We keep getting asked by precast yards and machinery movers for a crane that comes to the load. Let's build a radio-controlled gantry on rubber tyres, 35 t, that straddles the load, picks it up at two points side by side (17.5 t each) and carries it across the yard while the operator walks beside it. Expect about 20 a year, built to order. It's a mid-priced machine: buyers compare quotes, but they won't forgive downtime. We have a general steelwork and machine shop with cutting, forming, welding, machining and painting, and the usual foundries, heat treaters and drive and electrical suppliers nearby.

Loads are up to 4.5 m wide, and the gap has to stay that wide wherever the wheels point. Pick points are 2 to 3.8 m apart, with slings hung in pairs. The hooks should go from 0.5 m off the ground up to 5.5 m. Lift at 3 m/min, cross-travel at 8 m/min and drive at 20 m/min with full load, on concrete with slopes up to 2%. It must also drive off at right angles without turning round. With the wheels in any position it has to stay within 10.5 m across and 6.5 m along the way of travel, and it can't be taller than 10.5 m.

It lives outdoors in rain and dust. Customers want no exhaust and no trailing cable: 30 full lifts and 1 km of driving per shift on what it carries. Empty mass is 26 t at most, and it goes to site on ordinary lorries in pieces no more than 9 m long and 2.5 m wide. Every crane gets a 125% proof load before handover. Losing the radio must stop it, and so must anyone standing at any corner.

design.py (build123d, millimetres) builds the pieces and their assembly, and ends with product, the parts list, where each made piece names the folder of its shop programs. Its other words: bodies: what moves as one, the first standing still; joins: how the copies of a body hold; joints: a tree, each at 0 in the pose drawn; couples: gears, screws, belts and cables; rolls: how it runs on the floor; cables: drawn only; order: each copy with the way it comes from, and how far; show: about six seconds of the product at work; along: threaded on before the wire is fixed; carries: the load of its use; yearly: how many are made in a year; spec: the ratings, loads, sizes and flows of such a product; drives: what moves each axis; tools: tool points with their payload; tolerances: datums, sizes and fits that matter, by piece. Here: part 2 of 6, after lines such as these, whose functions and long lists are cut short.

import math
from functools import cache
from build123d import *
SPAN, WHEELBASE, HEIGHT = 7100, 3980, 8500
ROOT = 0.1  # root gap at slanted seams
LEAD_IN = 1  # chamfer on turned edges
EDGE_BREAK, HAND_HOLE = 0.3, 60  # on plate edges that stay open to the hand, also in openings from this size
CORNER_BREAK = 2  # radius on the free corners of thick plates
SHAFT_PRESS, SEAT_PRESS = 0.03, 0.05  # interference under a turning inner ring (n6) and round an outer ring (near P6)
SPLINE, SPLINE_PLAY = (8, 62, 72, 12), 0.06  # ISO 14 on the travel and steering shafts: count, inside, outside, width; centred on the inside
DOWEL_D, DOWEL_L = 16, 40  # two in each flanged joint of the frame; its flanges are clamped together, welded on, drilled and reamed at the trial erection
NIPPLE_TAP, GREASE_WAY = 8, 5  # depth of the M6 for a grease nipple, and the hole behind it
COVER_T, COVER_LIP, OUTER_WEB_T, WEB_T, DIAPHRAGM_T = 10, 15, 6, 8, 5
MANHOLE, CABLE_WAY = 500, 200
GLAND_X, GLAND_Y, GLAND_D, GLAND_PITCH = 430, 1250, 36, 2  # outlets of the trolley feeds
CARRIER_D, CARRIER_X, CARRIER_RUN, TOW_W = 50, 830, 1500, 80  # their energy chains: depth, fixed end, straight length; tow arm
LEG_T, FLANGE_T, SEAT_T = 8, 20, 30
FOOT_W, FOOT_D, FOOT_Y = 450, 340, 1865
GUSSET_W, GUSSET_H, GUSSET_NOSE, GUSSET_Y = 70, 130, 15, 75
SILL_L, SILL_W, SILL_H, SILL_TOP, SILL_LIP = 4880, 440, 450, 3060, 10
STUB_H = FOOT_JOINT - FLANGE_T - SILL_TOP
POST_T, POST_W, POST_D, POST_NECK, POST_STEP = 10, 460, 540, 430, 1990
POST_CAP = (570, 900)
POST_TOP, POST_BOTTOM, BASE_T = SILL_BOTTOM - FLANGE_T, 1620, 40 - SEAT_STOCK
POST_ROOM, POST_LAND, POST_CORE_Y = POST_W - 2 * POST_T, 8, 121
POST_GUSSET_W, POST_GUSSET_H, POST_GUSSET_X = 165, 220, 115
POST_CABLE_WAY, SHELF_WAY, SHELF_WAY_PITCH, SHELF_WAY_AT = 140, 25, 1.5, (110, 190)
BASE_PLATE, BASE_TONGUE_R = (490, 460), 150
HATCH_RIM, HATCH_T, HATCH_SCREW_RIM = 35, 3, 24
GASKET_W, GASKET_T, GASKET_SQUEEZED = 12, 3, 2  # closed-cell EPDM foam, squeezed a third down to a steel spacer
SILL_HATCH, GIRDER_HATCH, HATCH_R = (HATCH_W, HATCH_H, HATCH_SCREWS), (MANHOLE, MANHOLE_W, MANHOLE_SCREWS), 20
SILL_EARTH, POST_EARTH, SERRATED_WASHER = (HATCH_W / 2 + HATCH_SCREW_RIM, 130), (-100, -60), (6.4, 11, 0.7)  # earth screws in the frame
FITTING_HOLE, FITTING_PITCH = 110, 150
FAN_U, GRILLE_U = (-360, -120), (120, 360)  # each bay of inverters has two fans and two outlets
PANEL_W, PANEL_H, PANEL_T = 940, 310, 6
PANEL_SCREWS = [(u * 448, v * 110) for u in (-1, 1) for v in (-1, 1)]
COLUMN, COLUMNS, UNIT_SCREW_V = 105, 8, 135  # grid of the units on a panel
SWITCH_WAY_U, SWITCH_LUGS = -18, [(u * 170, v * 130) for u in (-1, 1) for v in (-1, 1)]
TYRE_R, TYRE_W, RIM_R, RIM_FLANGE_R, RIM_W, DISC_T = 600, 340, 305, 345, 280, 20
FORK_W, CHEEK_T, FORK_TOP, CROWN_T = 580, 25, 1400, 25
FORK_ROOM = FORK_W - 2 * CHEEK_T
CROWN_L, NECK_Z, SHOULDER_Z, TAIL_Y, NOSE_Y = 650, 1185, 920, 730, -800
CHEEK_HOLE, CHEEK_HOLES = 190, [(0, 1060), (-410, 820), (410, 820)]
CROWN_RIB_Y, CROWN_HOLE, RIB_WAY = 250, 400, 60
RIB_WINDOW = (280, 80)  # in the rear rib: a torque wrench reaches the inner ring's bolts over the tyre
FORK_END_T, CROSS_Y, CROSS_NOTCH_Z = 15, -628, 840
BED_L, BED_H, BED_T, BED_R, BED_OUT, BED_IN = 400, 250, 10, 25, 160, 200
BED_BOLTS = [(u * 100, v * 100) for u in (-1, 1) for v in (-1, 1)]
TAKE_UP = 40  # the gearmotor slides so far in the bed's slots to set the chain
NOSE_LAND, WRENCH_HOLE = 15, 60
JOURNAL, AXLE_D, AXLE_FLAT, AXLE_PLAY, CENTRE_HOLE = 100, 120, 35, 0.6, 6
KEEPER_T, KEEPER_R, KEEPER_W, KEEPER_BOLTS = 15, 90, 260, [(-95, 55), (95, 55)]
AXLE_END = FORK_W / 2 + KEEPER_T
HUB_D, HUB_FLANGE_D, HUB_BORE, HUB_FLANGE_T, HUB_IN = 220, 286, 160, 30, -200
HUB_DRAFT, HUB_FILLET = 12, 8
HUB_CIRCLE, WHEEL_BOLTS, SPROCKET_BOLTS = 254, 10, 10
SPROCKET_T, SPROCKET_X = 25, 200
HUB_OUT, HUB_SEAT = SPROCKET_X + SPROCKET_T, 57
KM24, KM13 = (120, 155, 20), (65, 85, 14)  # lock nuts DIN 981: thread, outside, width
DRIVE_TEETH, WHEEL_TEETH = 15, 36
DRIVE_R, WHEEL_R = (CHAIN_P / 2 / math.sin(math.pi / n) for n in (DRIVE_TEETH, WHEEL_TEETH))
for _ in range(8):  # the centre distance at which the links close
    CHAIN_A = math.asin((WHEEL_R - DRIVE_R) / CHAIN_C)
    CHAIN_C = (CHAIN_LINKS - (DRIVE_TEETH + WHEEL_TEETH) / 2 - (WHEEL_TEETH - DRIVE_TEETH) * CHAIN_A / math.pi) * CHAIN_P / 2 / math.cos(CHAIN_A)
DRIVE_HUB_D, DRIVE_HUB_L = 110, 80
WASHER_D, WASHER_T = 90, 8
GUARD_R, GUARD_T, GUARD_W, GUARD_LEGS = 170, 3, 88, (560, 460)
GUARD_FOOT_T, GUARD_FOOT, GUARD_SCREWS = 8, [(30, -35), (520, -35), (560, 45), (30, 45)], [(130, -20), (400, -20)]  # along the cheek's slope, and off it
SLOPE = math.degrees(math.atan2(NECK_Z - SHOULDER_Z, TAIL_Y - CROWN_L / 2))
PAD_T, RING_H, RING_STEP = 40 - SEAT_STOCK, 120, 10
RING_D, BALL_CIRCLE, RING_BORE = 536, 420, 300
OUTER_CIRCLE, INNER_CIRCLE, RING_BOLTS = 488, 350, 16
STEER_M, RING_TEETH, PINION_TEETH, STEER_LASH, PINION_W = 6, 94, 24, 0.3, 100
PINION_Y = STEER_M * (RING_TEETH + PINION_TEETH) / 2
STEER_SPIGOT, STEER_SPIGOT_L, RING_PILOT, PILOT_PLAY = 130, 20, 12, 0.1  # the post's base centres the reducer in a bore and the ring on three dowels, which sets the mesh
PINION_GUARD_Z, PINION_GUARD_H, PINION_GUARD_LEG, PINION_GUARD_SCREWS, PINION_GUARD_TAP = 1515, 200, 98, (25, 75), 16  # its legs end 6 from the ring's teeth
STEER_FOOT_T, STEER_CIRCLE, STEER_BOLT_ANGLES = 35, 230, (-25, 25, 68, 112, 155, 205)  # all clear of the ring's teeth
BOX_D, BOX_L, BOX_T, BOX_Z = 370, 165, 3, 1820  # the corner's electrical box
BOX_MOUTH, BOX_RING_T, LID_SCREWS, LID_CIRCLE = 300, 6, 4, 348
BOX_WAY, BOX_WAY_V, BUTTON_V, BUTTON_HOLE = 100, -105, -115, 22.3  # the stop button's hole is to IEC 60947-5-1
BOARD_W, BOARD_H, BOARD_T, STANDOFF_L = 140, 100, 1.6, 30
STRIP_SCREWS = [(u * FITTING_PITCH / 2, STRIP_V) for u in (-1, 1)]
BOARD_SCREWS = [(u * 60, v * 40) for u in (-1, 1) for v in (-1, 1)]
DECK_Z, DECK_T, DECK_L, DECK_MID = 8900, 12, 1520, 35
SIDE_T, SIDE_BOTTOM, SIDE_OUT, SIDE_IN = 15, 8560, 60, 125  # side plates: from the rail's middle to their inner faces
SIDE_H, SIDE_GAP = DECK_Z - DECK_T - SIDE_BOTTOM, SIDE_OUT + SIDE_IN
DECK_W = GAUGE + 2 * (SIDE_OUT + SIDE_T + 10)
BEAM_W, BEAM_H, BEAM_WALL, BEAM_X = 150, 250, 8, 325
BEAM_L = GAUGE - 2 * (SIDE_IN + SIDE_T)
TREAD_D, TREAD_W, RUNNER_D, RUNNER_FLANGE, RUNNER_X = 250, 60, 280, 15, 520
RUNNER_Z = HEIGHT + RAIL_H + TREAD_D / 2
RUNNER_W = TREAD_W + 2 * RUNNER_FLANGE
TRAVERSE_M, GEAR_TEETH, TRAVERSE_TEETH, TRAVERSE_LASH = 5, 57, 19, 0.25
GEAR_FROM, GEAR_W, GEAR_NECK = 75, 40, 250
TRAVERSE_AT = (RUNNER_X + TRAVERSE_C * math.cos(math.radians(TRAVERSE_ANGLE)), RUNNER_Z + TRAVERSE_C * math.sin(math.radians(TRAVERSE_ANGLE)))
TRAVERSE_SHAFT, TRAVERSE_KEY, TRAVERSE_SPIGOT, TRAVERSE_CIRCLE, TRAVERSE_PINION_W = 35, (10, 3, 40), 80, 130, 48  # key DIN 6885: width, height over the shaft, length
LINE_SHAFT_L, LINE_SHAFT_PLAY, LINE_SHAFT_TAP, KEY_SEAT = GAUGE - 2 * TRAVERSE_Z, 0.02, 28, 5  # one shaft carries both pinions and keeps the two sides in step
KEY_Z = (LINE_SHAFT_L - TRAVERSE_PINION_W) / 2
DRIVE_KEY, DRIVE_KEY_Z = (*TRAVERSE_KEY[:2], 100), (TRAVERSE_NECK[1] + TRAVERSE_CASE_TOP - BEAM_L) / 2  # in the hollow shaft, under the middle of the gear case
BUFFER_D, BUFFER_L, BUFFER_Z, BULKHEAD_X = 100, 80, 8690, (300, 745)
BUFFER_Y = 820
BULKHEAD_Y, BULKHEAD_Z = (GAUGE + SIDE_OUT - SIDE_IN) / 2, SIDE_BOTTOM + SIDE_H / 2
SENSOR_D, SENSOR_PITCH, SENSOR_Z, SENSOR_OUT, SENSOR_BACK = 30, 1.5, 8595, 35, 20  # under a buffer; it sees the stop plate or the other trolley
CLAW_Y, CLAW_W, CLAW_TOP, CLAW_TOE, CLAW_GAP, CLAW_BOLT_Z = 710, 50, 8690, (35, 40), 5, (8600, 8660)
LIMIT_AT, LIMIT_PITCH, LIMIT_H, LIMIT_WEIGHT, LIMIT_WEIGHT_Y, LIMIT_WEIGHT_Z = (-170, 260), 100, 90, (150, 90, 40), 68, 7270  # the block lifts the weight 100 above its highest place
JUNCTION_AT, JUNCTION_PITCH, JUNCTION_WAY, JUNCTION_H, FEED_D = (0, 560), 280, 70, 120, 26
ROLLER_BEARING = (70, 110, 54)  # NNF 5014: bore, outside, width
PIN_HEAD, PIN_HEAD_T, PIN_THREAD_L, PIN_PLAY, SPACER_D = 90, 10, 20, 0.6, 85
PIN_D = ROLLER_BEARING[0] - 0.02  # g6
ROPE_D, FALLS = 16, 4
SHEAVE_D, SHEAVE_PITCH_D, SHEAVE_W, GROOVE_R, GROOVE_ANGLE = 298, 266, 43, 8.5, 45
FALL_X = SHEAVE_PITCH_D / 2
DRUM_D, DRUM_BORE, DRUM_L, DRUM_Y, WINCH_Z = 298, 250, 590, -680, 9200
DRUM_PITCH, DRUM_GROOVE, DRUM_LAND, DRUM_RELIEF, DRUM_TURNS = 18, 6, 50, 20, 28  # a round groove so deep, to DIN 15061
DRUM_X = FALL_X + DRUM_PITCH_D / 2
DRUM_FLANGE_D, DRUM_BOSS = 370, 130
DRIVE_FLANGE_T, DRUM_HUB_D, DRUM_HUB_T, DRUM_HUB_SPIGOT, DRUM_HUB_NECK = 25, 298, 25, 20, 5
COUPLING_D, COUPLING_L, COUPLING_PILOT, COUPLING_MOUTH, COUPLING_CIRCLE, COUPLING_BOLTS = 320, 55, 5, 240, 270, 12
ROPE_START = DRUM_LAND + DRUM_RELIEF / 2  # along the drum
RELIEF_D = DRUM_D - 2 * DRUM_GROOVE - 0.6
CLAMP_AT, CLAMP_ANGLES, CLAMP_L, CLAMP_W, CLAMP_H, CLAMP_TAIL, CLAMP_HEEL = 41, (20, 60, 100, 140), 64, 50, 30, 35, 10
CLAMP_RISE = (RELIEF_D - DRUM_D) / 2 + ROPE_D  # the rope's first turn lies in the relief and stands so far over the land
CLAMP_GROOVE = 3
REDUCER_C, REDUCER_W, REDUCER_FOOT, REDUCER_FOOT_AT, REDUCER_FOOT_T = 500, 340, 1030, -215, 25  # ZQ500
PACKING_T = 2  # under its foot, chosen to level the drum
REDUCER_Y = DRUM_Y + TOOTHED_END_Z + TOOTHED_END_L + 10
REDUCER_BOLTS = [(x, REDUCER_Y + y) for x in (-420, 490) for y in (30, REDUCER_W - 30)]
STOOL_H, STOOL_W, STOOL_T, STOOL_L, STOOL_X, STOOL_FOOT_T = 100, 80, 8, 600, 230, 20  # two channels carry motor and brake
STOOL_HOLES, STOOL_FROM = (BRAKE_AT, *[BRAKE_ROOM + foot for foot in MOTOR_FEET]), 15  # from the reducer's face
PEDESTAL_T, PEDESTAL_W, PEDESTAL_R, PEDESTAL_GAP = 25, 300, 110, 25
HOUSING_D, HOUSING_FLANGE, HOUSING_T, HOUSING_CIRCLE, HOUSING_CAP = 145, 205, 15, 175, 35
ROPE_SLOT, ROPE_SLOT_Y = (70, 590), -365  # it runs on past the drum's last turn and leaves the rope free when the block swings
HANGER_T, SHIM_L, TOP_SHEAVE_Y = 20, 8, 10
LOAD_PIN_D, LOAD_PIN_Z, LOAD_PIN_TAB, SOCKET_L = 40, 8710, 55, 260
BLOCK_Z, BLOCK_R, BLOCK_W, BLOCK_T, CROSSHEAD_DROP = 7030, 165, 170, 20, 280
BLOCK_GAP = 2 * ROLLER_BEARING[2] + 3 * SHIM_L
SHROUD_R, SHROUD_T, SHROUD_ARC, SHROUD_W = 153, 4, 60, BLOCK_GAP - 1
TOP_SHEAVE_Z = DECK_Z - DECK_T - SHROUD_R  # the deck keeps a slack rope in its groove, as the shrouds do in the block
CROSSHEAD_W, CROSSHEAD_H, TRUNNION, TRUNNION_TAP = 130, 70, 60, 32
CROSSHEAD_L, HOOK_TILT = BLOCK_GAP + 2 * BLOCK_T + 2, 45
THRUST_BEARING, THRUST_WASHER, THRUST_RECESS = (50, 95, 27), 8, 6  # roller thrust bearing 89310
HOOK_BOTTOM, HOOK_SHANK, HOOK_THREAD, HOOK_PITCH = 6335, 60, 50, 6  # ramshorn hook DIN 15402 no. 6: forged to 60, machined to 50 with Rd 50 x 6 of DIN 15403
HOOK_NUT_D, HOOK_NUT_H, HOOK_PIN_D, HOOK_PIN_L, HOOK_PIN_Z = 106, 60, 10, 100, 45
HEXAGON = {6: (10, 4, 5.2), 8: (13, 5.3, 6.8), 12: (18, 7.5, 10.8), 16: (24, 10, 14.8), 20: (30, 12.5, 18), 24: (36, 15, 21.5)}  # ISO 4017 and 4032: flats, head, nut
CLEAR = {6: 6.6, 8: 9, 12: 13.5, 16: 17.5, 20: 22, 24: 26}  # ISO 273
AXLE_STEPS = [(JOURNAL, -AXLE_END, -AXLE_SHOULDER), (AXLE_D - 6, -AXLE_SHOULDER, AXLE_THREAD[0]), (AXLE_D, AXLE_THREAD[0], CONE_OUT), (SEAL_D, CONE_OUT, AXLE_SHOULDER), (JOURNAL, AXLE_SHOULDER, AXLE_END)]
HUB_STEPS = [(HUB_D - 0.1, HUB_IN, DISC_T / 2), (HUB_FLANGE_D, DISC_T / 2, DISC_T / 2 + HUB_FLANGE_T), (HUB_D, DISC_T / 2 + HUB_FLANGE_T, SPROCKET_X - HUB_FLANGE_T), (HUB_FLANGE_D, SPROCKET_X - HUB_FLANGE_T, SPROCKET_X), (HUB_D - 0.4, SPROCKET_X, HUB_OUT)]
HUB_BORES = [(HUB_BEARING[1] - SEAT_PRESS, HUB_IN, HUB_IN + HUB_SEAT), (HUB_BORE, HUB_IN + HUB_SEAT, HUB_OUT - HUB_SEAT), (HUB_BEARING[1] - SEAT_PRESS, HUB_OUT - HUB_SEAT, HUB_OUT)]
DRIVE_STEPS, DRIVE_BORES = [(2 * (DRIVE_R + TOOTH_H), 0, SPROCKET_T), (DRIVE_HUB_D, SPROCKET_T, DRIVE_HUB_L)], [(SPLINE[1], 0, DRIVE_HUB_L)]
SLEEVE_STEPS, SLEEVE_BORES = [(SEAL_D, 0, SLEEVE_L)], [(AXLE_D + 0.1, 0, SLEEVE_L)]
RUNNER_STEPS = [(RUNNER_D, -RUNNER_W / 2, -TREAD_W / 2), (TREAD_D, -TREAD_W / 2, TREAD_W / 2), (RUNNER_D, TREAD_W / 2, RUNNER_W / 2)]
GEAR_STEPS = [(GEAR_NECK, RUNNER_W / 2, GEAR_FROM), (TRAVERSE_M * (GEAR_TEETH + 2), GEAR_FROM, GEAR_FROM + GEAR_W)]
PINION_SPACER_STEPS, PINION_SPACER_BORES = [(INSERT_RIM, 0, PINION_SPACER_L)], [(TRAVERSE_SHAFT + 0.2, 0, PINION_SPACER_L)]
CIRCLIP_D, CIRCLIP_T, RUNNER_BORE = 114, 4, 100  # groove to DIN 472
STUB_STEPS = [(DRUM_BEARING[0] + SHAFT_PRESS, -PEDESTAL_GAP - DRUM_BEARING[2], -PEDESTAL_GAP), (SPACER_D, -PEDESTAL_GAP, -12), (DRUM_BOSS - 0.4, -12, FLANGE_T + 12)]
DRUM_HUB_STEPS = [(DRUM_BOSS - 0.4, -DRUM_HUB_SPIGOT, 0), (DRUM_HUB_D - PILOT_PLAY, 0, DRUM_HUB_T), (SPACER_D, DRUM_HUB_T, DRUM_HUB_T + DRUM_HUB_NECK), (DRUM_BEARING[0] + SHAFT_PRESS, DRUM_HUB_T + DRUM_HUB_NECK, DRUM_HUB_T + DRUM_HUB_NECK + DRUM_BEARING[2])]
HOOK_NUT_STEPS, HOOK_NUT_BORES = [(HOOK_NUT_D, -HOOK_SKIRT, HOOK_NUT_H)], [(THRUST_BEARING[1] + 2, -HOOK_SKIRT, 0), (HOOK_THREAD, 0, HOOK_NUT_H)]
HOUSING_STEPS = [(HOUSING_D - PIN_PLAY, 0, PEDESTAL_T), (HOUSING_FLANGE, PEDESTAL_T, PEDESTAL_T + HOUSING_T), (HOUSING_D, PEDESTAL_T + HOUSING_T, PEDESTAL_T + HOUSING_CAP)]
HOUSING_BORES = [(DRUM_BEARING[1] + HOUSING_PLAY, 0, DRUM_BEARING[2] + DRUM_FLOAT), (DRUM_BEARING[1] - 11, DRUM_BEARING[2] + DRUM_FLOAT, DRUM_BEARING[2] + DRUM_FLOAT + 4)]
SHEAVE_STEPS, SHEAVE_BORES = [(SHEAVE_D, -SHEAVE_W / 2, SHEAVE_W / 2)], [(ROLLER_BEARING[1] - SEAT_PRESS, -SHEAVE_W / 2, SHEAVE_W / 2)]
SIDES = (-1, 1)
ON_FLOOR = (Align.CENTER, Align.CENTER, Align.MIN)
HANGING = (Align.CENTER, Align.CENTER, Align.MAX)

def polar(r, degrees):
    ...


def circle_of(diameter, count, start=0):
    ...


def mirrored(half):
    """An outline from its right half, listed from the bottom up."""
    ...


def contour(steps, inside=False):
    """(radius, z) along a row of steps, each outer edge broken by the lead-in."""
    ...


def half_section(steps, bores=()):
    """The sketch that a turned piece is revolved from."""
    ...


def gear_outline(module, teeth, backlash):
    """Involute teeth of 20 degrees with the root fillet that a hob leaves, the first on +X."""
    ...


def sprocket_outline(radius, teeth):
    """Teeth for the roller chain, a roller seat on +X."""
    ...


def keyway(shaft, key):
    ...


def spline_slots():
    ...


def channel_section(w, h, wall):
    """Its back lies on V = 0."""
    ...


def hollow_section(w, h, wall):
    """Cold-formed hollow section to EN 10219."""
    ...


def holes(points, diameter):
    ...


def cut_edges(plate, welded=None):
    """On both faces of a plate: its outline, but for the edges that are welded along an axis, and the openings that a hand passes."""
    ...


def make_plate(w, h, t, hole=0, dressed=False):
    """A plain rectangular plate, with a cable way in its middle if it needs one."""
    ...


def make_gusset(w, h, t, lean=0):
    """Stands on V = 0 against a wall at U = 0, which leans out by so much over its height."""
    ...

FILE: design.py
def make_stub_side_plate():
    y = FOOT_D / 2
    with BuildPart() as plate:
        with BuildSketch():
            Polygon(*mirrored([(y, 0), (y, STUB_H - GUSSET_H), (y + GUSSET_W, STUB_H - GUSSET_NOSE), (y + GUSSET_W, STUB_H)]), align=None)
        extrude(amount=LEG_T / 2, both=True)
        chamfer(cut_edges(plate), EDGE_BREAK)
    return plate.part


def make_stub_face_plate():
    return make_plate(SILL_W - 2 * LEG_T, STUB_H, LEG_T)


def make_stub_gusset():
    return make_gusset(GUSSET_W, GUSSET_H, LEG_T)


def make_post_cap():
    return make_plate(*POST_CAP, FLANGE_T, CABLE_WAY * 1.2, dressed=True)


def post_outline():
    y, neck = POST_D / 2, POST_NECK / 2
    with BuildSketch(mode=Mode.PRIVATE) as outline:
        Polygon(*mirrored([(neck, POST_BOTTOM), (neck, POST_STEP), (y, POST_STEP), (y, POST_TOP)]), align=None)
    return outline.sketch_local.moved(Pos(0, -BOX_Z))


def make_post_inboard_plate():
    with BuildPart() as plate:
        extrude(post_outline(), amount=POST_T / 2, both=True)
        chamfer(cut_edges(plate), EDGE_BREAK)
    return plate.part


def make_post_switch_plate():
    """The left rear post's inboard plate, which carries the switch box."""
    with BuildPart() as plate:
        add(make_post_inboard_plate())
        with Locations((SWITCH_WAY_U, 0)):
            Hole(BOX_WAY / 2)
        with Locations(*SWITCH_LUGS):
            Hole(8 / 2)  # M8
    return plate.part


def make_post_outboard_plate():
    with BuildPart() as plate:
        extrude(post_outline(), amount=POST_T / 2, both=True)
        with Locations((0, BOX_WAY_V)):
            Hole(BOX_WAY / 2)
        with Locations(*BOARD_SCREWS, *STRIP_SCREWS, POST_EARTH):
            Hole(6 / 2)  # M6
        chamfer(cut_edges(plate), EDGE_BREAK)
    return plate.part


def make_post_face_plate():
    return make_plate(POST_ROOM, POST_TOP - POST_STEP - POST_T, POST_T)


def make_post_shelf():
    with BuildPart() as shelf:
        Box(POST_ROOM, POST_D, POST_T)
        Hole(POST_CABLE_WAY / 2)
        with Locations(SHELF_WAY_AT):
            Hole(SHELF_WAY / 2)  # M25 x 1.5 for a cable gland to EN 62444
        chamfer(cut_edges(shelf), EDGE_BREAK)
    return shelf.part


def make_post_core_plate():
    return make_plate(POST_ROOM, POST_STEP - POST_BOTTOM, POST_T)


POST_RIB_W = POST_NECK / 2 - POST_CORE_Y - POST_T / 2


def make_post_rib():
    return make_plate(POST_RIB_W, POST_STEP - POST_BOTTOM, POST_T, dressed=True)


def make_post_gusset():
    return make_gusset(POST_GUSSET_W, POST_GUSSET_H, POST_T)


STEER_BOLTS = [(u, PINION_Y + v) for u, v in (polar(STEER_CIRCLE / 2, angle) for angle in STEER_BOLT_ANGLES)]
RING_DOWELS = circle_of(RING_BORE - DOWEL_D - PILOT_PLAY, 3, 75)  # clear of the post's plates
PINION_GUARD_SEATS = [Plane((s * BASE_TONGUE_R, PINION_Y - along, 0), z_dir=(s, 0, 0)).location for s in SIDES for along in PINION_GUARD_SCREWS]


def make_post_base():
    with BuildPart() as base:
        with BuildSketch():
            RectangleRounded(*BASE_PLATE, 15)
            with Locations((0, PINION_Y / 2)):
                SlotCenterToCenter(PINION_Y, 2 * BASE_TONGUE_R, rotation=90)  # carries the steering drive
        extrude(amount=BASE_T / 2, both=True)
        chamfer(cut_edges(base), EDGE_BREAK)
        Hole(SHELF_WAY / 2)  # M25 x 1.5 for a cable gland to EN 62444
        with Locations((RING_BORE / 2 - 25, 0)):
            Hole(8 / 2)  # drains the frame's condensate through the ring's bore
        with Locations((0, PINION_Y)):
            Hole((STEER_SPIGOT + PILOT_PLAY) / 2)
        with Locations(*RING_DOWELS):
            Hole(DOWEL_D / 2)
        with PolarLocations(OUTER_CIRCLE / 2, 4, 45):
            Hole(WRENCH_HOLE / 2)  # steering brings each of the outer ring's bolts under one
        with Locations(*PINION_GUARD_SEATS):
            Hole(8 / 2, PINION_GUARD_TAP)  # M8
            Hole(6.8 / 2, PINION_GUARD_TAP + 3)
        with Locations(*STEER_BOLTS):
            Hole(CLEAR[20] / 2)
        with Locations(*circle_of(INNER_CIRCLE, RING_BOLTS, 180 / RING_BOLTS)):
            Hole(20 / 2)  # M20
    return base.part


def hatch_outline(hatch=SILL_HATCH):
    w, h, screws = hatch
    with BuildSketch(mode=Mode.PRIVATE) as outline:
        RectangleRounded(w + 2 * HATCH_RIM, h + 2 * HATCH_RIM, 15)
        add(holes(screws, CLEAR[8]), mode=Mode.SUBTRACT)
    return outline.sketch_local


def make_hatch_cover(fittings=(0,)):
    with BuildPart() as cover:
        extrude(hatch_outline(), amount=HATCH_T / 2, both=True)
        with Locations(*[(u, 0) for u in fittings]):
            Hole(FITTING_HOLE / 2)
            with GridLocations(FITTING_PITCH, 0, 2, 1):
                Hole(CLEAR[6] / 2)
        chamfer(cut_edges(cover), EDGE_BREAK)
    return cover.part


def make_vented_hatch_cover():
    return make_hatch_cover(FAN_U + GRILLE_U)


def make_manhole_cover():
    with BuildPart() as cover:
        extrude(hatch_outline(GIRDER_HATCH), amount=HATCH_T / 2, both=True)
        chamfer(cut_edges(cover), EDGE_BREAK)
    return cover.part


def make_hatch_gasket(hatch=SILL_HATCH):
    w, h, _ = hatch
    with BuildPart() as gasket:
        with BuildSketch():
            RectangleRounded(w + 2 * GASKET_W, h + 2 * GASKET_W, HATCH_R + GASKET_W)
            RectangleRounded(w, h, HATCH_R, mode=Mode.SUBTRACT)
        extrude(amount=GASKET_T / 2, both=True)
    return gasket.part


def make_hatch_spacer(hatch=SILL_HATCH):
    """The screws clamp the cover on this frame, round the gasket."""
    w, h, _ = hatch
    with BuildPart() as spacer:
        with BuildSketch():
            add(hatch_outline(hatch))
            RectangleRounded(w + 2 * GASKET_W + 2, h + 2 * GASKET_W + 2, HATCH_R + GASKET_W + 1, mode=Mode.SUBTRACT)
        extrude(amount=GASKET_SQUEEZED / 2, both=True)
    return spacer.part


def column(k):
    return (k - (COLUMNS - 1) / 2) * COLUMN


def make_panel():
    with BuildPart() as panel:
        Box(PANEL_W, PANEL_H, PANEL_T)
        with Locations(*PANEL_SCREWS):
            Hole(CLEAR[12] / 2)
        with GridLocations(COLUMN, 2 * UNIT_SCREW_V, COLUMNS, 2):
            Hole(6 / 2)  # M6
    return panel.part


# ================================================================ forks: U is Y, V is the height over the floor
def on_slope(along, off=0):
    """A point along the cheek's front slope from the shoulder up, and off it into the air."""
    return Vector(-TAIL_Y, SHOULDER_Z) + Vector(along, off).rotate(Axis.Z, SLOPE)


def make_fork_cheek():
    y = CROWN_L / 2
    with BuildPart() as cheek:
        with BuildSketch() as outline:
            Polygon((NOSE_Y, TYRE_R), (TAIL_Y, TYRE_R), (TAIL_Y, SHOULDER_Z), (y, NECK_Z), (y, FORK_TOP), (-y, FORK_TOP), (-y, NECK_Z), (-TAIL_Y, SHOULDER_Z), (NOSE_Y, SHOULDER_Z), align=None)
            fillet(outline.vertices(), CORNER_BREAK)
            with Locations((0, TYRE_R - AXLE_PLAY / 2)):
                Circle((JOURNAL + AXLE_PLAY) / 2, mode=Mode.SUBTRACT)  # the axle's seat
        extrude(amount=CHEEK_T / 2, both=True)
        with Locations(*CHEEK_HOLES):
            Hole(CHEEK_HOLE / 2)
        with Locations(*[(u, TYRE_R + v) for u, v in KEEPER_BOLTS]):
            Hole(16 / 2)  # M16
        chamfer(cut_edges(cheek), EDGE_BREAK)
    return cheek.part


def make_chain_side_cheek():
    with BuildPart() as cheek:
        add(make_fork_cheek())
        with Locations(*[on_slope(*at) for at in GUARD_SCREWS]):
            Hole(CLEAR[8] / 2)
    return cheek.part


def make_fork_crown():
    return make_plate(FORK_ROOM, CROWN_L - 10, CROWN_T, CROWN_HOLE, dressed=True)


def make_ring_pad():
    with BuildPart() as pad:
        Cylinder(FORK_ROOM / 2, PAD_T)
        Hole(CROWN_HOLE / 2)
        with Locations(*circle_of(OUTER_CIRCLE, RING_BOLTS, 180 / RING_BOLTS)):
            Hole(20 / 2)  # M20
        chamfer(cut_edges(pad), EDGE_BREAK)
    return pad.part


def make_crown_rib():
    return make_plate(FORK_ROOM, FORK_TOP - CROWN_T - NECK_Z, FLANGE_T, RIB_WAY, dressed=True)


def make_rear_crown_rib():
    with BuildPart() as rib:
        add(make_crown_rib())
        with BuildSketch():
            SlotOverall(*RIB_WINDOW)
        extrude(amount=FLANGE_T, both=True, mode=Mode.SUBTRACT)
    return rib.part


def make_fork_end_plate():
    return make_plate(FORK_ROOM, SHOULDER_Z - TYRE_R, FORK_END_T, dressed=True)


def make_fork_cross_plate():
    with BuildPart() as plate:
        with BuildSketch():  # notched for the chain
            Polygon(*mirrored([(FORK_ROOM / 2, TYRE_R), (FORK_ROOM / 2, CROSS_NOTCH_Z), (BED_OUT, CROSS_NOTCH_Z), (BED_OUT, SHOULDER_Z)]), align=None)
        extrude(amount=FORK_END_T / 2, both=True)
        chamfer(cut_edges(plate), EDGE_BREAK)
    return plate.part


def make_nose_plate():
    with BuildPart() as plate:
        with Locations(((BED_OUT - BED_IN) / 2, 0)):  # +U is outboard, where the chain passes
            Box(BED_IN + BED_OUT + 10, BED_L + 2 * NOSE_LAND, FLANGE_T)
        with Locations(*BED_BOLTS):
            Hole(WRENCH_HOLE / 2)
        chamfer(cut_edges(plate), EDGE_BREAK)
    return plate.part


def make_nose_gusset():
    return make_gusset(BED_L / 2 + 30, BED_H, FORK_END_T)


def bed_slots():
    with BuildSketch(mode=Mode.PRIVATE) as slots:
        with Locations(*BED_BOLTS):
            SlotCenterToCenter(TAKE_UP, CLEAR[20], rotation=90)
    return slots.sketch_local


def make_motor_bed():
    """A bent channel, open downward; its web's outside lies at z = 0 and +X is outboard."""
    with BuildPart() as bed:
        with BuildSketch(Plane.YZ.offset(-BED_IN)):
            RectangleRounded(BED_L, 2 * BED_H, BED_R + BED_T, align=(Align.CENTER, Align.MAX))
            with Locations((0, -BED_T)):
                RectangleRounded(BED_L - 2 * BED_T, 2 * BED_H - 2 * BED_T, BED_R, align=(Align.CENTER, Align.MAX), mode=Mode.SUBTRACT)
        extrude(amount=BED_IN + BED_OUT)
        split(bisect_by=Plane.XY.offset(-BED_H))
        chamfer((bed.faces().filter_by(Plane.YZ) + bed.faces().group_by(Axis.Z)[0]).edges(), EDGE_BREAK)
        extrude(bed_slots(), amount=-BED_T, mode=Mode.SUBTRACT)
    return bed.part


def make_bed_web():
    """Keeps the channel from racking under the chain's pull"""
    w, h = BED_L / 2 - BED_T - ROOT, BED_H - BED_T
    with BuildPart() as web:
        with BuildSketch():
            Polygon(*mirrored([(w, 0), (w, h - BED_R), (w - BED_R, h)]), align=None)
        extrude(amount=BED_T / 2, both=True)
    return web.part


def make_axle_keeper():
    with BuildPart() as keeper:
        with BuildSketch():
            Circle(KEEPER_R)
            Rectangle(KEEPER_W, KEEPER_R, align=(Align.CENTER, Align.MIN))
            with BuildSketch(mode=Mode.PRIVATE) as eye:  # its flat keeps the axle from turning
                Circle((JOURNAL + AXLE_PLAY) / 2)
                split(bisect_by=Plane.XZ.offset(AXLE_FLAT + AXLE_PLAY / 2), keep=Keep.BOTTOM)
            add(eye.sketch_local, mode=Mode.SUBTRACT)
        extrude(amount=KEEPER_T / 2, both=True)
        with Locations(*KEEPER_BOLTS):
            Hole(CLEAR[16] / 2)
        chamfer(cut_edges(keeper), EDGE_BREAK)
    return keeper.part


# ================================================================ wheels: +Z is outboard
def make_axle():
    with BuildPart() as axle:
        revolve(half_section(AXLE_STEPS), Axis.Z)
        with Locations(*[(-AXLE_FLAT, 0, s * (AXLE_END - KEEPER_T / 2)) for s in SIDES]):
            Box(JOURNAL, JOURNAL, KEEPER_T + 1, align=(Align.MAX, Align.CENTER, Align.CENTER), mode=Mode.SUBTRACT)
        with BuildSketch(Plane.XZ):  # the flats' lead-in for the keepers
            with Locations(*[(-AXLE_FLAT, s * AXLE_END) for s in SIDES]):
                RegularPolygon(LEAD_IN, 4)
        extrude(amount=JOURNAL / 2, both=True, mode=Mode.SUBTRACT)
        with Locations((0, 0, -AXLE_END)):
            Cone(CENTRE_HOLE * math.tan(math.radians(30)), 0, CENTRE_HOLE, align=ON_FLOOR, mode=Mode.SUBTRACT)
    return axle.part


def hub_waist(r):
    """The outline between the flanges, which stays as cast, from this radius inward and back."""
    _, z0, z1 = HUB_STEPS[2]
    draft = lambda at: (HUB_FLANGE_D / 2 - at) * math.tan(math.radians(HUB_DRAFT))
    return [(r, z0 + draft(r)), (HUB_D / 2, z0 + draft(HUB_D / 2)), (HUB_D / 2, z1 - draft(HUB_D / 2)), (r, z1 - draft(r))]


HUB_NIPPLE = Plane((*polar(HUB_STEPS[0][0] / 2, 180 / WHEEL_BOLTS), HUB_IN + HUB_SEAT + 20), z_dir=polar(1, 180 / WHEEL_BOLTS)).location


def make_hub():
    outside = contour(HUB_STEPS)
    with BuildPart() as hub:
        with BuildSketch(Plane.XZ) as section:
            Polygon(*[p for p in outside if p[1] < HUB_STEPS[1][2] - 2], *hub_waist(HUB_FLANGE_D / 2), *[p for p in outside if p[1] > HUB_STEPS[3][1] + 2], *reversed(contour(HUB_BORES, True)), align=None)
            fillet([v for v in section.vertices() if abs(v.X - HUB_D / 2) < 0.01], HUB_FILLET)
        revolve(axis=Axis.Z)
        for (_, z0, z1), count in ((HUB_STEPS[1], WHEEL_BOLTS), (HUB_STEPS[3], SPROCKET_BOLTS)):
            with Locations((0, 0, (z0 + z1) / 2)), PolarLocations(HUB_CIRCLE / 2, count):
                Cylinder(16 / 2, 2 * HUB_FLANGE_T, mode=Mode.SUBTRACT)  # M16
        with Locations(HUB_NIPPLE):
            Hole(6 / 2, NIPPLE_TAP)
            Hole(GREASE_WAY / 2, HUB_D / 2)
    return hub.part


def make_seal_sleeve():
    with BuildPart() as sleeve:
        revolve(half_section(SLEEVE_STEPS, SLEEVE_BORES), Axis.Z)
    return sleeve.part


def make_wheel_sprocket():
    with BuildPart() as sprocket:
        extrude(sprocket_outline(WHEEL_R, WHEEL_TEETH), amount=SPROCKET_T / 2, both=True)
        Hole(HUB_D / 2)
        with PolarLocations(HUB_CIRCLE / 2, SPROCKET_BOLTS):
            Hole(CLEAR[16] / 2)
        with PolarLocations(205, SPROCKET_BOLTS, 180 / SPROCKET_BOLTS):
            Hole(40)  # lightening holes
        chamfer(cut_edges(sprocket), EDGE_BREAK)
    return sprocket.part


def make_drive_sprocket():
    with BuildPart() as sprocket:
        revolve(half_section(DRIVE_STEPS, DRIVE_BORES), Axis.Z)
        extrude(sprocket_outline(DRIVE_R, DRIVE_TEETH), amount=DRIVE_HUB_L, mode=Mode.INTERSECT)
        extrude(spline_slots(), amount=DRIVE_HUB_L, mode=Mode.SUBTRACT)
    return sprocket.part


def make_end_washer():
    with BuildPart() as washer:
        Cylinder(WASHER_D / 2, WASHER_T)
        Hole(CLEAR[20] / 2)
    return washer.part


def guard_outline(radius, a, legs):
    """A strip rolled round the origin; its legs run toward +X, each splayed by the angle a."""
    side = lambda r, s, run=0: Vector(*polar(r, s * (90 + a))) + Vector(*polar(run, s * a))
    with BuildSketch(mode=Mode.PRIVATE) as outline:
        with BuildLine():
            for r in (radius, radius + GUARD_T):
                ThreePointArc(side(r, 1), (-r, 0), side(r, -1))
            for s, run in zip((1, -1), legs):
                Polyline(side(radius, s), side(radius, s, run), side(radius + GUARD_T, s, run), side(radius + GUARD_T, s))
        make_face()
    return outline.sketch_local


def make_chain_guard():
    with BuildPart() as guard:
        extrude(guard_outline(GUARD_R, math.degrees(CHAIN_A), GUARD_LEGS), amount=GUARD_W / 2, both=True)
        chamfer(cut_edges(guard), EDGE_BREAK)
    return guard.part


def make_sprocket_cover():
    """Closes the guard's side over the drive sprocket and its nips."""
    with BuildPart() as cover:
        Cylinder(GUARD_R - ROOT, GUARD_T)
        chamfer(cut_edges(cover), EDGE_BREAK)
    return cover.part


PINION_GUARD_V = POST_BOTTOM - BASE_T / 2 - PINION_GUARD_Z  # of its screws


def make_pinion_guard():
    """Hangs round the edge of the post base's tongue."""
    with BuildPart() as guard:
        extrude(guard_outline(BASE_TONGUE_R, 0, [PINION_GUARD_LEG] * 2), amount=PINION_GUARD_H / 2, both=True)
        with Locations(*[(along, 0, PINION_GUARD_V) for along in PINION_GUARD_SCREWS]):
            Cylinder(CLEAR[8] / 2 + 0.5, 3 * BASE_TONGUE_R, rotation=(90, 0, 0), mode=Mode.SUBTRACT)
        chamfer(cut_edges(guard), EDGE_BREAK)
    return guard.part


def make_pinion_guard_floor():
    r = BASE_TONGUE_R - ROOT
    with BuildPart() as floor:
        with BuildSketch():
            Circle(r)
            Rectangle(r, 2 * r, align=(Align.MIN, Align.CENTER))
            split(bisect_by=Plane.YZ.offset(PINION_GUARD_LEG), keep=Keep.BOTTOM)
            with Locations((PINION_Y, 0)):
                Circle(FORK_ROOM / 2 + 6, mode=Mode.SUBTRACT)  # clears the ring pad
        extrude(amount=GUARD_T / 2, both=True)
        chamfer(cut_edges(floor), EDGE_BREAK)
    return floor.part


def make_guard_foot():
    with BuildPart() as foot:
        with BuildSketch():
            Polygon(*GUARD_FOOT, align=None)
        extrude(amount=GUARD_FOOT_T / 2, both=True)
        with Locations(*GUARD_SCREWS):
            Hole(8 / 2)  # M8
        chamfer(cut_edges(foot), EDGE_BREAK)
    return foot.part


# ================================================================ steering pinion and corner box
def pinion_blank(module, teeth, width, shaft):
    return [(module * (teeth + 2), 0, width)], [(shaft, 0, width)]


def make_pinion(module, teeth, backlash, width, shaft, slots):
    with BuildPart() as pinion:
        revolve(half_section(*pinion_blank(module, teeth, width, shaft)), Axis.Z)
        extrude(gear_outline(module, teeth, backlash), amount=width, mode=Mode.INTERSECT)
        extrude(slots, amount=width, mode=Mode.SUBTRACT)
    return pinion.part


def make_steering_pinion():
    return make_pinion(STEER_M, PINION_TEETH, STEER_LASH, PINION_W, SPLINE[1], spline_slots())


def make_box_shell():
    with BuildPart() as shell:
        Cylinder(BOX_D / 2, BOX_L, align=ON_FLOOR)
        Hole(BOX_D / 2 - BOX_T)
    return shell.part


def make_box_ring():
    with BuildPart() as ring:
        Cylinder(BOX_D / 2 - BOX_T - ROOT, BOX_RING_T)
        Hole(BOX_MOUTH / 2)
        with PolarLocations(LID_CIRCLE / 2, LID_SCREWS):
            Hole(6 / 2)  # M6
    return ring.part


def make_box_gasket():
    with BuildPart() as gasket:
        Cylinder(BOX_MOUTH / 2 + GASKET_W, GASKET_T)
        Hole(BOX_MOUTH / 2)
    return gasket.part


def make_lid_spacer():
    with BuildPart() as spacer:
        Cylinder(BOX_D / 2, GASKET_SQUEEZED)
        Hole(BOX_MOUTH / 2 + GASKET_W + 1)
        with PolarLocations(LID_CIRCLE / 2, LID_SCREWS):
            Hole(CLEAR[6] / 2)
    return spacer.part


def make_box_lid():
    with BuildPart() as lid:
        Cylinder(BOX_D / 2, BOX_T)
        with Locations((0, BUTTON_V)):
            Hole(BUTTON_HOLE / 2)
        with PolarLocations(LID_CIRCLE / 2, LID_SCREWS):
            Hole(CLEAR[6] / 2)
        chamfer(cut_edges(lid), EDGE_BREAK)
    return lid.part


def make_lid_rib():
    with BuildPart() as rib:
        with BuildSketch():
            Circle(45)
            for angle in (45, -45):
                SlotOverall(LID_CIRCLE, 24, rotation=angle)
        extrude(amount=BOX_RING_T / 2, both=True)
        chamfer(cut_edges(rib), EDGE_BREAK)
    return rib.part


def make_brake_board():
    """Switches the corner's two 24 V brakes, on the rail that the stop circuit cuts"""
    with BuildPart() as board:
        Box(BOARD_W, BOARD_H, BOARD_T, align=ON_FLOOR)
        with Locations(*BOARD_SCREWS):
            Hole(3.2)
    return board.part


# ================================================================ trolleys
def make_deck():
    with BuildPart() as deck:
        with BuildSketch():
            with Locations((DECK_MID, 0)):
                Rectangle(DECK_L + 20, DECK_W)
            with Locations((FALL_X, ROPE_SLOT_Y)):
                SlotOverall(ROPE_SLOT[1], ROPE_SLOT[0], rotation=90, mode=Mode.SUBTRACT)
        extrude(amount=DECK_T / 2, both=True)
        with Locations(*REDUCER_BOLTS):
            Hole(CLEAR[20] / 2)
        with Locations(JUNCTION_AT):
            Hole(JUNCTION_WAY / 2)
            with GridLocations(JUNCTION_PITCH, 0, 2, 1):
                Hole(6 / 2)  # M6
        with Locations(LIMIT_AT), GridLocations(0, LIMIT_PITCH, 1, 2):
            Hole(6 / 2)  # M6
        chamfer(cut_edges(deck), EDGE_BREAK)
    return deck.part


TOW_L = GLAND_Y + CARRIER_D - DECK_W / 2


def make_tow_arm():
    return make_plate(TOW_W, TOW_L, DECK_T, dressed=True)


def make_reducer_packing():
    with BuildPart() as packing:
        with Locations((DRUM_X + REDUCER_FOOT_AT, REDUCER_Y + REDUCER_W / 2)):
            Box(REDUCER_FOOT, REDUCER_W, PACKING_T)
        with Locations(*REDUCER_BOLTS):
            Hole(CLEAR[20] / 2)
    return packing.part


def make_trolley_outer_plate():
    with BuildPart() as plate:
        with Locations((0, SIDE_BOTTOM + SIDE_H / 2 - RUNNER_Z)):
            Box(DECK_L, SIDE_H, SIDE_T)
        with GridLocations(2 * RUNNER_X, 0, 2, 1):
            Hole((ROLLER_BEARING[0] + PIN_PLAY) / 2)
        with Locations((TRAVERSE_AT[0], TRAVERSE_AT[1] - RUNNER_Z)):
            Hole(WRENCH_HOLE / 2)  # reaches the pinion's bolt
        chamfer(cut_edges(plate), EDGE_BREAK)
    return plate.part


def make_trolley_inner_plate():
    with BuildPart() as plate:
        add(make_trolley_outer_plate())
        with Locations((TRAVERSE_AT[0], TRAVERSE_AT[1] - RUNNER_Z)):
            Hole((TRAVERSE_SPIGOT + PIN_PLAY) / 2)
            with PolarLocations(TRAVERSE_CIRCLE / 2, 4, 45):
                Hole(12 / 2)  # M12
    return plate.part


def make_inner_bulkhead():
    return make_plate(SIDE_GAP, SIDE_H, SIDE_T, dressed=True)


def make_bulkhead():
    """Closed under its buffer, where the other trolley's sensor aims."""
    with BuildPart() as plate:
        add(make_inner_bulkhead())
        with Locations((-BULKHEAD_Y, -BULKHEAD_Z)):
            with Locations((BUFFER_Y, BUFFER_Z)):
                Hole(12 / 2)  # M12 for a buffer
            with Locations(*[(CLAW_Y, z) for z in CLAW_BOLT_Z]):
                Hole(16 / 2)  # M16
    return plate.part


def make_sensor_bulkhead():
    with BuildPart() as plate:
        add(make_bulkhead())
        with Locations((BUFFER_Y - BULKHEAD_Y, SENSOR_Z - BULKHEAD_Z)):
            Hole(SENSOR_D / 2)  # M30 x 1.5
    return plate.part


def make_trolley_claw():
    """Reaches under the girder's lip, so that the wheels' flanges cannot leave the rail; V = 0 is the girder's top."""
    u, toe = CLAW_W / 2, -COVER_T - CLAW_GAP
    with BuildPart() as claw:
        with BuildSketch() as outline:
            Polygon((-u, toe - CLAW_TOE[1]), (u + CLAW_TOE[0], toe - CLAW_TOE[1]), (u + CLAW_TOE[0], toe), (u, toe), (u, CLAW_TOP - HEIGHT), (-u, CLAW_TOP - HEIGHT), align=None)
            fillet(outline.vertices(), CLAW_GAP)
        extrude(amount=SIDE_T / 2, both=True)
        with Locations(*[(0, z - HEIGHT) for z in CLAW_BOLT_Z]):
            Hole(CLEAR[16] / 2)
        chamfer(cut_edges(claw), EDGE_BREAK)
    return claw.part


def make_motor_stool():
    """A channel on its side, +X up; Z runs from the reducer's face."""
    with BuildPart() as stool:
        with BuildSketch(Plane.XY.offset(STOOL_FROM)):
            add(channel_section(STOOL_H, STOOL_W, STOOL_T))
        extrude(amount=STOOL_L)
        with Locations(*[(STOOL_H / 2, STOOL_W / 2, z) for z in STOOL_HOLES]):
            Cylinder(CLEAR[16] / 2, STOOL_H, rotation=(0, 90, 0), mode=Mode.SUBTRACT)
    return stool.part


def make_cross_beam():
    with BuildPart() as beam:
        extrude(hollow_section(BEAM_W, BEAM_H, BEAM_WALL), amount=BEAM_L / 2, both=True)
    return beam.part

def make_hanger():
    with BuildPart() as plate:
        with Locations((DECK_MID, DECK_Z - DECK_T - BEAM_H / 2 - TOP_SHEAVE_Z)):
            Box(2 * BEAM_X - BEAM_W, BEAM_H, HANGER_T)
        Hole((ROLLER_BEARING[0] + PIN_PLAY) / 2)
        with Locations((-FALL_X, LOAD_PIN_Z - TOP_SHEAVE_Z)):
            Hole((LOAD_PIN_D + PIN_PLAY) / 2)
            with Locations((0, LOAD_PIN_TAB)):
                Hole(8 / 2)  # M8 for the load pin's tab
        chamfer(cut_edges(plate), EDGE_BREAK)
    return plate.part


def runner_bores(end):
    """The bearing's seat between a circlip and a shoulder."""
    _, d, w = ROLLER_BEARING
    clip = -w / 2 - CIRCLIP_T - 0.15
    return [(d - SEAT_PRESS, -RUNNER_W / 2, clip), (CIRCLIP_D - SEAT_PRESS, clip, -w / 2), (d - SEAT_PRESS, -w / 2, w / 2), (RUNNER_BORE, w / 2, end)]


def make_trolley_wheel():
    with BuildPart() as wheel:
        revolve(half_section(RUNNER_STEPS, runner_bores(RUNNER_W / 2)), Axis.Z)
    return wheel.part


def make_geared_trolley_wheel():
    with BuildPart() as wheel:
        revolve(half_section(RUNNER_STEPS + GEAR_STEPS, runner_bores(GEAR_FROM + GEAR_W)), Axis.Z)
        with BuildSketch(Plane.XY.offset(GEAR_FROM)):
            Circle(GEAR_STEPS[1][0])
            add(gear_outline(TRAVERSE_M, GEAR_TEETH, TRAVERSE_LASH), mode=Mode.SUBTRACT)
        extrude(amount=GEAR_W, mode=Mode.SUBTRACT)
    return wheel.part


def make_traverse_pinion():
    return make_pinion(TRAVERSE_M, TRAVERSE_TEETH, TRAVERSE_LASH, TRAVERSE_PINION_W, TRAVERSE_SHAFT, keyway(TRAVERSE_SHAFT, TRAVERSE_KEY))


LINE_SHAFT_ENDS = [Plane((0, 0, s * LINE_SHAFT_L / 2), z_dir=(0, 0, s)).location for s in SIDES]
*KEY_SEATS, DRIVE_KEY_SEAT = [Plane((TRAVERSE_SHAFT / 2 - KEY_SEAT, 0, z), x_dir=(0, 0, 1), z_dir=(1, 0, 0)) for z in (*[s * KEY_Z for s in SIDES], DRIVE_KEY_Z)]


def make_line_shaft():
    with BuildPart() as shaft:
        Cylinder((TRAVERSE_SHAFT - LINE_SHAFT_PLAY) / 2, LINE_SHAFT_L)
        chamfer(shaft.edges().filter_by(GeomType.CIRCLE), LEAD_IN)
        with BuildSketch(*KEY_SEATS):  # DIN 6885 A
            SlotOverall(TRAVERSE_KEY[2], TRAVERSE_KEY[0])
        with BuildSketch(DRIVE_KEY_SEAT):
            SlotOverall(DRIVE_KEY[2], DRIVE_KEY[0])
        extrude(amount=KEY_SEAT, mode=Mode.SUBTRACT)
        with Locations(*LINE_SHAFT_ENDS):
            Hole(12 / 2, LINE_SHAFT_TAP)  # M12
            Hole(10.2 / 2, LINE_SHAFT_TAP + 5)
    return shaft.part


def make_pinion_spacer():
    with BuildPart() as spacer:
        revolve(half_section(PINION_SPACER_STEPS, PINION_SPACER_BORES), Axis.Z)
    return spacer.part


def make_pinion_washer():
    with BuildPart() as washer:
        Cylinder(WASHER_D / 3, WASHER_T)
        Hole(CLEAR[12] / 2)
    return washer.part


def pin_steps(grip):
    """Its head bears at z = 0; a thread M65 x 2 for a lock nut follows the grip."""
    return [(KM13[0], -grip - PIN_THREAD_L, -grip + 6), (PIN_D, -grip + 6, 0), (PIN_HEAD, 0, PIN_HEAD_T)]


def make_pin(grip):
    with BuildPart() as pin:
        revolve(half_section(pin_steps(grip)), Axis.Z)
    return pin.part


def spacer_steps(length):
    return [(SPACER_D, 0, length)], [(ROLLER_BEARING[0] + 0.2, 0, length)]


def make_spacer(length):
    with BuildPart() as spacer:
        revolve(half_section(*spacer_steps(length)), Axis.Z)
    return spacer.part


# ================================================================ winches: the drum's +Z runs from the pedestal to the reducer
def drum_steps():
    return [(DRUM_D, 0, DRUM_LAND), (RELIEF_D, DRUM_LAND, DRUM_LAND + DRUM_RELIEF), (DRUM_D, DRUM_LAND + DRUM_RELIEF, DRUM_L)]


def make_drum_barrel():
    r, top = DRUM_D / 2 - DRUM_GROOVE, DRUM_D / 2 + 0.3
    mouth = math.sqrt(GROOVE_R**2 - (r + GROOVE_R - top) ** 2)
    with BuildPart(mode=Mode.PRIVATE) as turn:
        with BuildLine() as helix:
            Helix(DRUM_PITCH, DRUM_PITCH, r, lefthand=True)
        with BuildSketch(Plane.XZ):
            with BuildLine():
                ThreePointArc((top, -mouth), (r, 0), (top, mouth))
                Line((top, mouth), (top, -mouth))
            make_face()
        sweep(path=helix.line, is_frenet=True)
    with BuildPart() as barrel:
        Cylinder(DRUM_D / 2, DRUM_L, align=ON_FLOOR, rotation=(0, 0, 100))
        Hole(DRUM_BORE / 2)
        with BuildSketch(Plane.XZ):  # relief where the groove begins
            with Locations((RELIEF_D / 2, DRUM_LAND)):
                Rectangle(2 * DRUM_GROOVE, DRUM_RELIEF, align=(Align.MIN, Align.MIN))
        revolve(axis=Axis.Z, mode=Mode.SUBTRACT)
        with Locations(*[(0, 0, ROPE_START + k * DRUM_PITCH) for k in range(DRUM_TURNS + 2)]):
            add(turn.part, mode=Mode.SUBTRACT)
        with Locations(*[clamp_place(a) for a in CLAMP_ANGLES]):
            Cylinder(12 / 2, 2 * (DRUM_D - DRUM_BORE), mode=Mode.SUBTRACT)  # M12
    return barrel.part


def clamp_place(angle):
    """On the drum's land, over the rope's first turn: +X along the drum, +Z outward."""
    out = Vector(*polar(1, -angle))
    return Location(Plane(out * DRUM_D / 2 + Vector(0, 0, CLAMP_AT), x_dir=(0, 0, 1), z_dir=out))


def make_drum_flange():
    with BuildPart() as flange:
        Cylinder(DRUM_FLANGE_D / 2, FLANGE_T)
        Hole(DRUM_BOSS / 2)
        chamfer(cut_edges(flange), EDGE_BREAK)
    return flange.part


def make_drum_drive_flange():
    with BuildPart() as flange:
        Cylinder(DRUM_FLANGE_D / 2, DRIVE_FLANGE_T)
        Hole(DRUM_BOSS / 2)
        with PolarLocations(COUPLING_CIRCLE / 2, COUPLING_BOLTS):
            Hole(16 / 2)  # M16
        chamfer(cut_edges(flange), EDGE_BREAK)
    return flange.part


def make_drum_stub():
    with BuildPart() as stub:
        revolve(half_section(STUB_STEPS), Axis.Z)
    return stub.part


def make_drum_hub():
    """Bolted to the welded drum: its journal runs in the reducer's toothed end, and its rim centres the coupling's sleeve."""
    with BuildPart() as hub:
        revolve(half_section(DRUM_HUB_STEPS), Axis.Z)
        with PolarLocations(COUPLING_CIRCLE / 2, COUPLING_BOLTS):
            Hole(CLEAR[16] / 2)
    return hub.part


def make_rope_clamp():
    with BuildPart() as clamp:
        with Locations((-CLAMP_TAIL, 0, 0)):
            Box(CLAMP_L, CLAMP_W, CLAMP_H, align=(Align.MIN, Align.CENTER, Align.MIN))
        with Locations((CLAMP_HEEL - CLAMP_TAIL, 0, 0)):  # it stands on a heel and presses the rope with its grooved toe
            Box(CLAMP_L, CLAMP_W, CLAMP_RISE - CLAMP_GROOVE, align=(Align.MIN, Align.CENTER, Align.MIN), mode=Mode.SUBTRACT)
        with Locations((ROPE_START - CLAMP_AT, 0, CLAMP_RISE - ROPE_D / 2)):
            Cylinder(ROPE_D / 2, CLAMP_W, rotation=(90, 0, 0), mode=Mode.SUBTRACT)
        Hole(CLEAR[12] / 2)
    return clamp.part


def make_pedestal():
    with BuildPart() as pedestal:
        with BuildSketch():
            Circle(PEDESTAL_R)
            Polygon(*mirrored([(PEDESTAL_W / 2, DECK_Z - WINCH_Z), polar(PEDESTAL_R, 8)]), align=None)
        extrude(amount=PEDESTAL_T / 2, both=True)
        Hole(HOUSING_D / 2)
        with PolarLocations(HOUSING_CIRCLE / 2, 4, 45):
            Hole(12 / 2)  # M12
        chamfer(cut_edges(pedestal), EDGE_BREAK)
    return pedestal.part


def make_pedestal_rib():
    return make_gusset(120, WINCH_Z - DECK_Z - PEDESTAL_R - 10, FORK_END_T)


def make_bearing_housing():
    with BuildPart() as housing:
        revolve(half_section(HOUSING_STEPS, HOUSING_BORES), Axis.Z)
        with PolarLocations(HOUSING_CIRCLE / 2, 4, 45):
            Hole(CLEAR[12] / 2)
    return housing.part


def make_sheave():
    root = (SHEAVE_PITCH_D - ROPE_D) / 2 + GROOVE_R
    flank = Vector(root, 0) + Vector(*polar(GROOVE_R, 90 + GROOVE_ANGLE / 2))
    mouth = flank.Y + (SHEAVE_D / 2 + 1 - flank.X) * math.tan(math.radians(GROOVE_ANGLE / 2))
    with BuildPart() as sheave:
        revolve(half_section(SHEAVE_STEPS, SHEAVE_BORES), Axis.Z)
        with BuildSketch(Plane.XZ):  # rope groove to DIN 15061
            with BuildLine():
                ThreePointArc((flank.X, -flank.Y), (root - GROOVE_R, 0), (flank.X, flank.Y))
                Polyline((flank.X, flank.Y), (SHEAVE_D / 2 + 1, mouth), (SHEAVE_D / 2 + 1, -mouth), (flank.X, -flank.Y))
            make_face()
        revolve(axis=Axis.Z, mode=Mode.SUBTRACT)
    return sheave.part


def make_block_cheek():
    with BuildPart() as cheek:
        with BuildSketch():
            Circle(BLOCK_R)
            with Locations((0, -CROSSHEAD_DROP - 75)):
                RectangleRounded(BLOCK_W, CROSSHEAD_DROP, 30, align=(Align.CENTER, Align.MIN))
        extrude(amount=BLOCK_T / 2, both=True)
        Hole((ROLLER_BEARING[0] + PIN_PLAY) / 2)
        with Locations((0, -CROSSHEAD_DROP)):
            Hole(TRUNNION / 2)
        chamfer(cut_edges(cheek), EDGE_BREAK)
    return cheek.part


def make_rope_shroud():
    """A rolled strip that keeps the rope in the sheaves' grooves."""
    with BuildPart() as shroud:
        with BuildSketch(Plane.XZ):
            with Locations((SHROUD_R + SHROUD_T / 2, 0)):
                Rectangle(SHROUD_T, SHROUD_W)
        revolve(axis=Axis.Z, revolution_arc=SHROUD_ARC)
        chamfer(cut_edges(shroud), EDGE_BREAK)
    return shroud.part


CROSSHEAD_NIPPLE = Plane((CROSSHEAD_W / 2, 0, CROSSHEAD_H / 4), z_dir=(1, 0, 0)).location  # grease rises along the shank into the bearing


def make_crosshead():
    with BuildPart() as head:
        Box(CROSSHEAD_W, BLOCK_GAP - 1, CROSSHEAD_H)
        Cylinder((TRUNNION - PIN_PLAY) / 2, CROSSHEAD_L, rotation=(90, 0, 0))
        chamfer(head.edges().filter_by(GeomType.CIRCLE).sort_by(Axis.Y)[::3], LEAD_IN)
        with Locations((0, 0, CROSSHEAD_H / 2)):
            CounterBoreHole(HOOK_THREAD / 2 + 0.5, THRUST_BEARING[1] / 2 + 0.25, THRUST_RECESS)
        with Locations(*[Plane((0, s * CROSSHEAD_L / 2, 0), z_dir=(0, s, 0)).location for s in SIDES]):
            Hole(20 / 2, TRUNNION_TAP)  # M20 for the washers that hold the cheeks on
            Hole(17.5 / 2, TRUNNION_TAP + 5)
        with Locations(CROSSHEAD_NIPPLE):
            Hole(6 / 2, NIPPLE_TAP)
            Hole(GREASE_WAY / 2, CROSSHEAD_W / 2)
    return head.part


def make_hook_nut():
    with BuildPart() as nut:
        revolve(half_section(HOOK_NUT_STEPS, HOOK_NUT_BORES), Axis.Z)  # Rd 50 x 6
        with Locations((0, 0, HOOK_PIN_Z)):
            Cylinder(HOOK_PIN_D / 2, 2 * HOOK_NUT_D, rotation=(0, 90, 0), mode=Mode.SUBTRACT)
    return nut.part


# ================================================================ bought: fasteners, bearings and seals
@cache
def make_bolt(d, length):
    flats, head, _ = HEXAGON[d]
    with BuildPart() as bolt:
        with BuildSketch():
            RegularPolygon(flats / 2, 6, major_radius=False)
        extrude(amount=head)
        Cylinder(d / 2, length, align=HANGING)
    return bolt.part


@cache
def make_nut(d):
    flats, _, height = HEXAGON[d]
    with BuildPart() as nut:
        with BuildSketch():
            RegularPolygon(flats / 2, 6, major_radius=False)
            Circle(d / 2, mode=Mode.SUBTRACT)
        extrude(amount=height)
    return nut.part


def make_dowel():
    with BuildPart() as dowel:
        Cylinder(DOWEL_D / 2, DOWEL_L, align=ON_FLOOR)
        chamfer(dowel.edges().filter_by(GeomType.CIRCLE), DOWEL_D / 10)
    return dowel.part
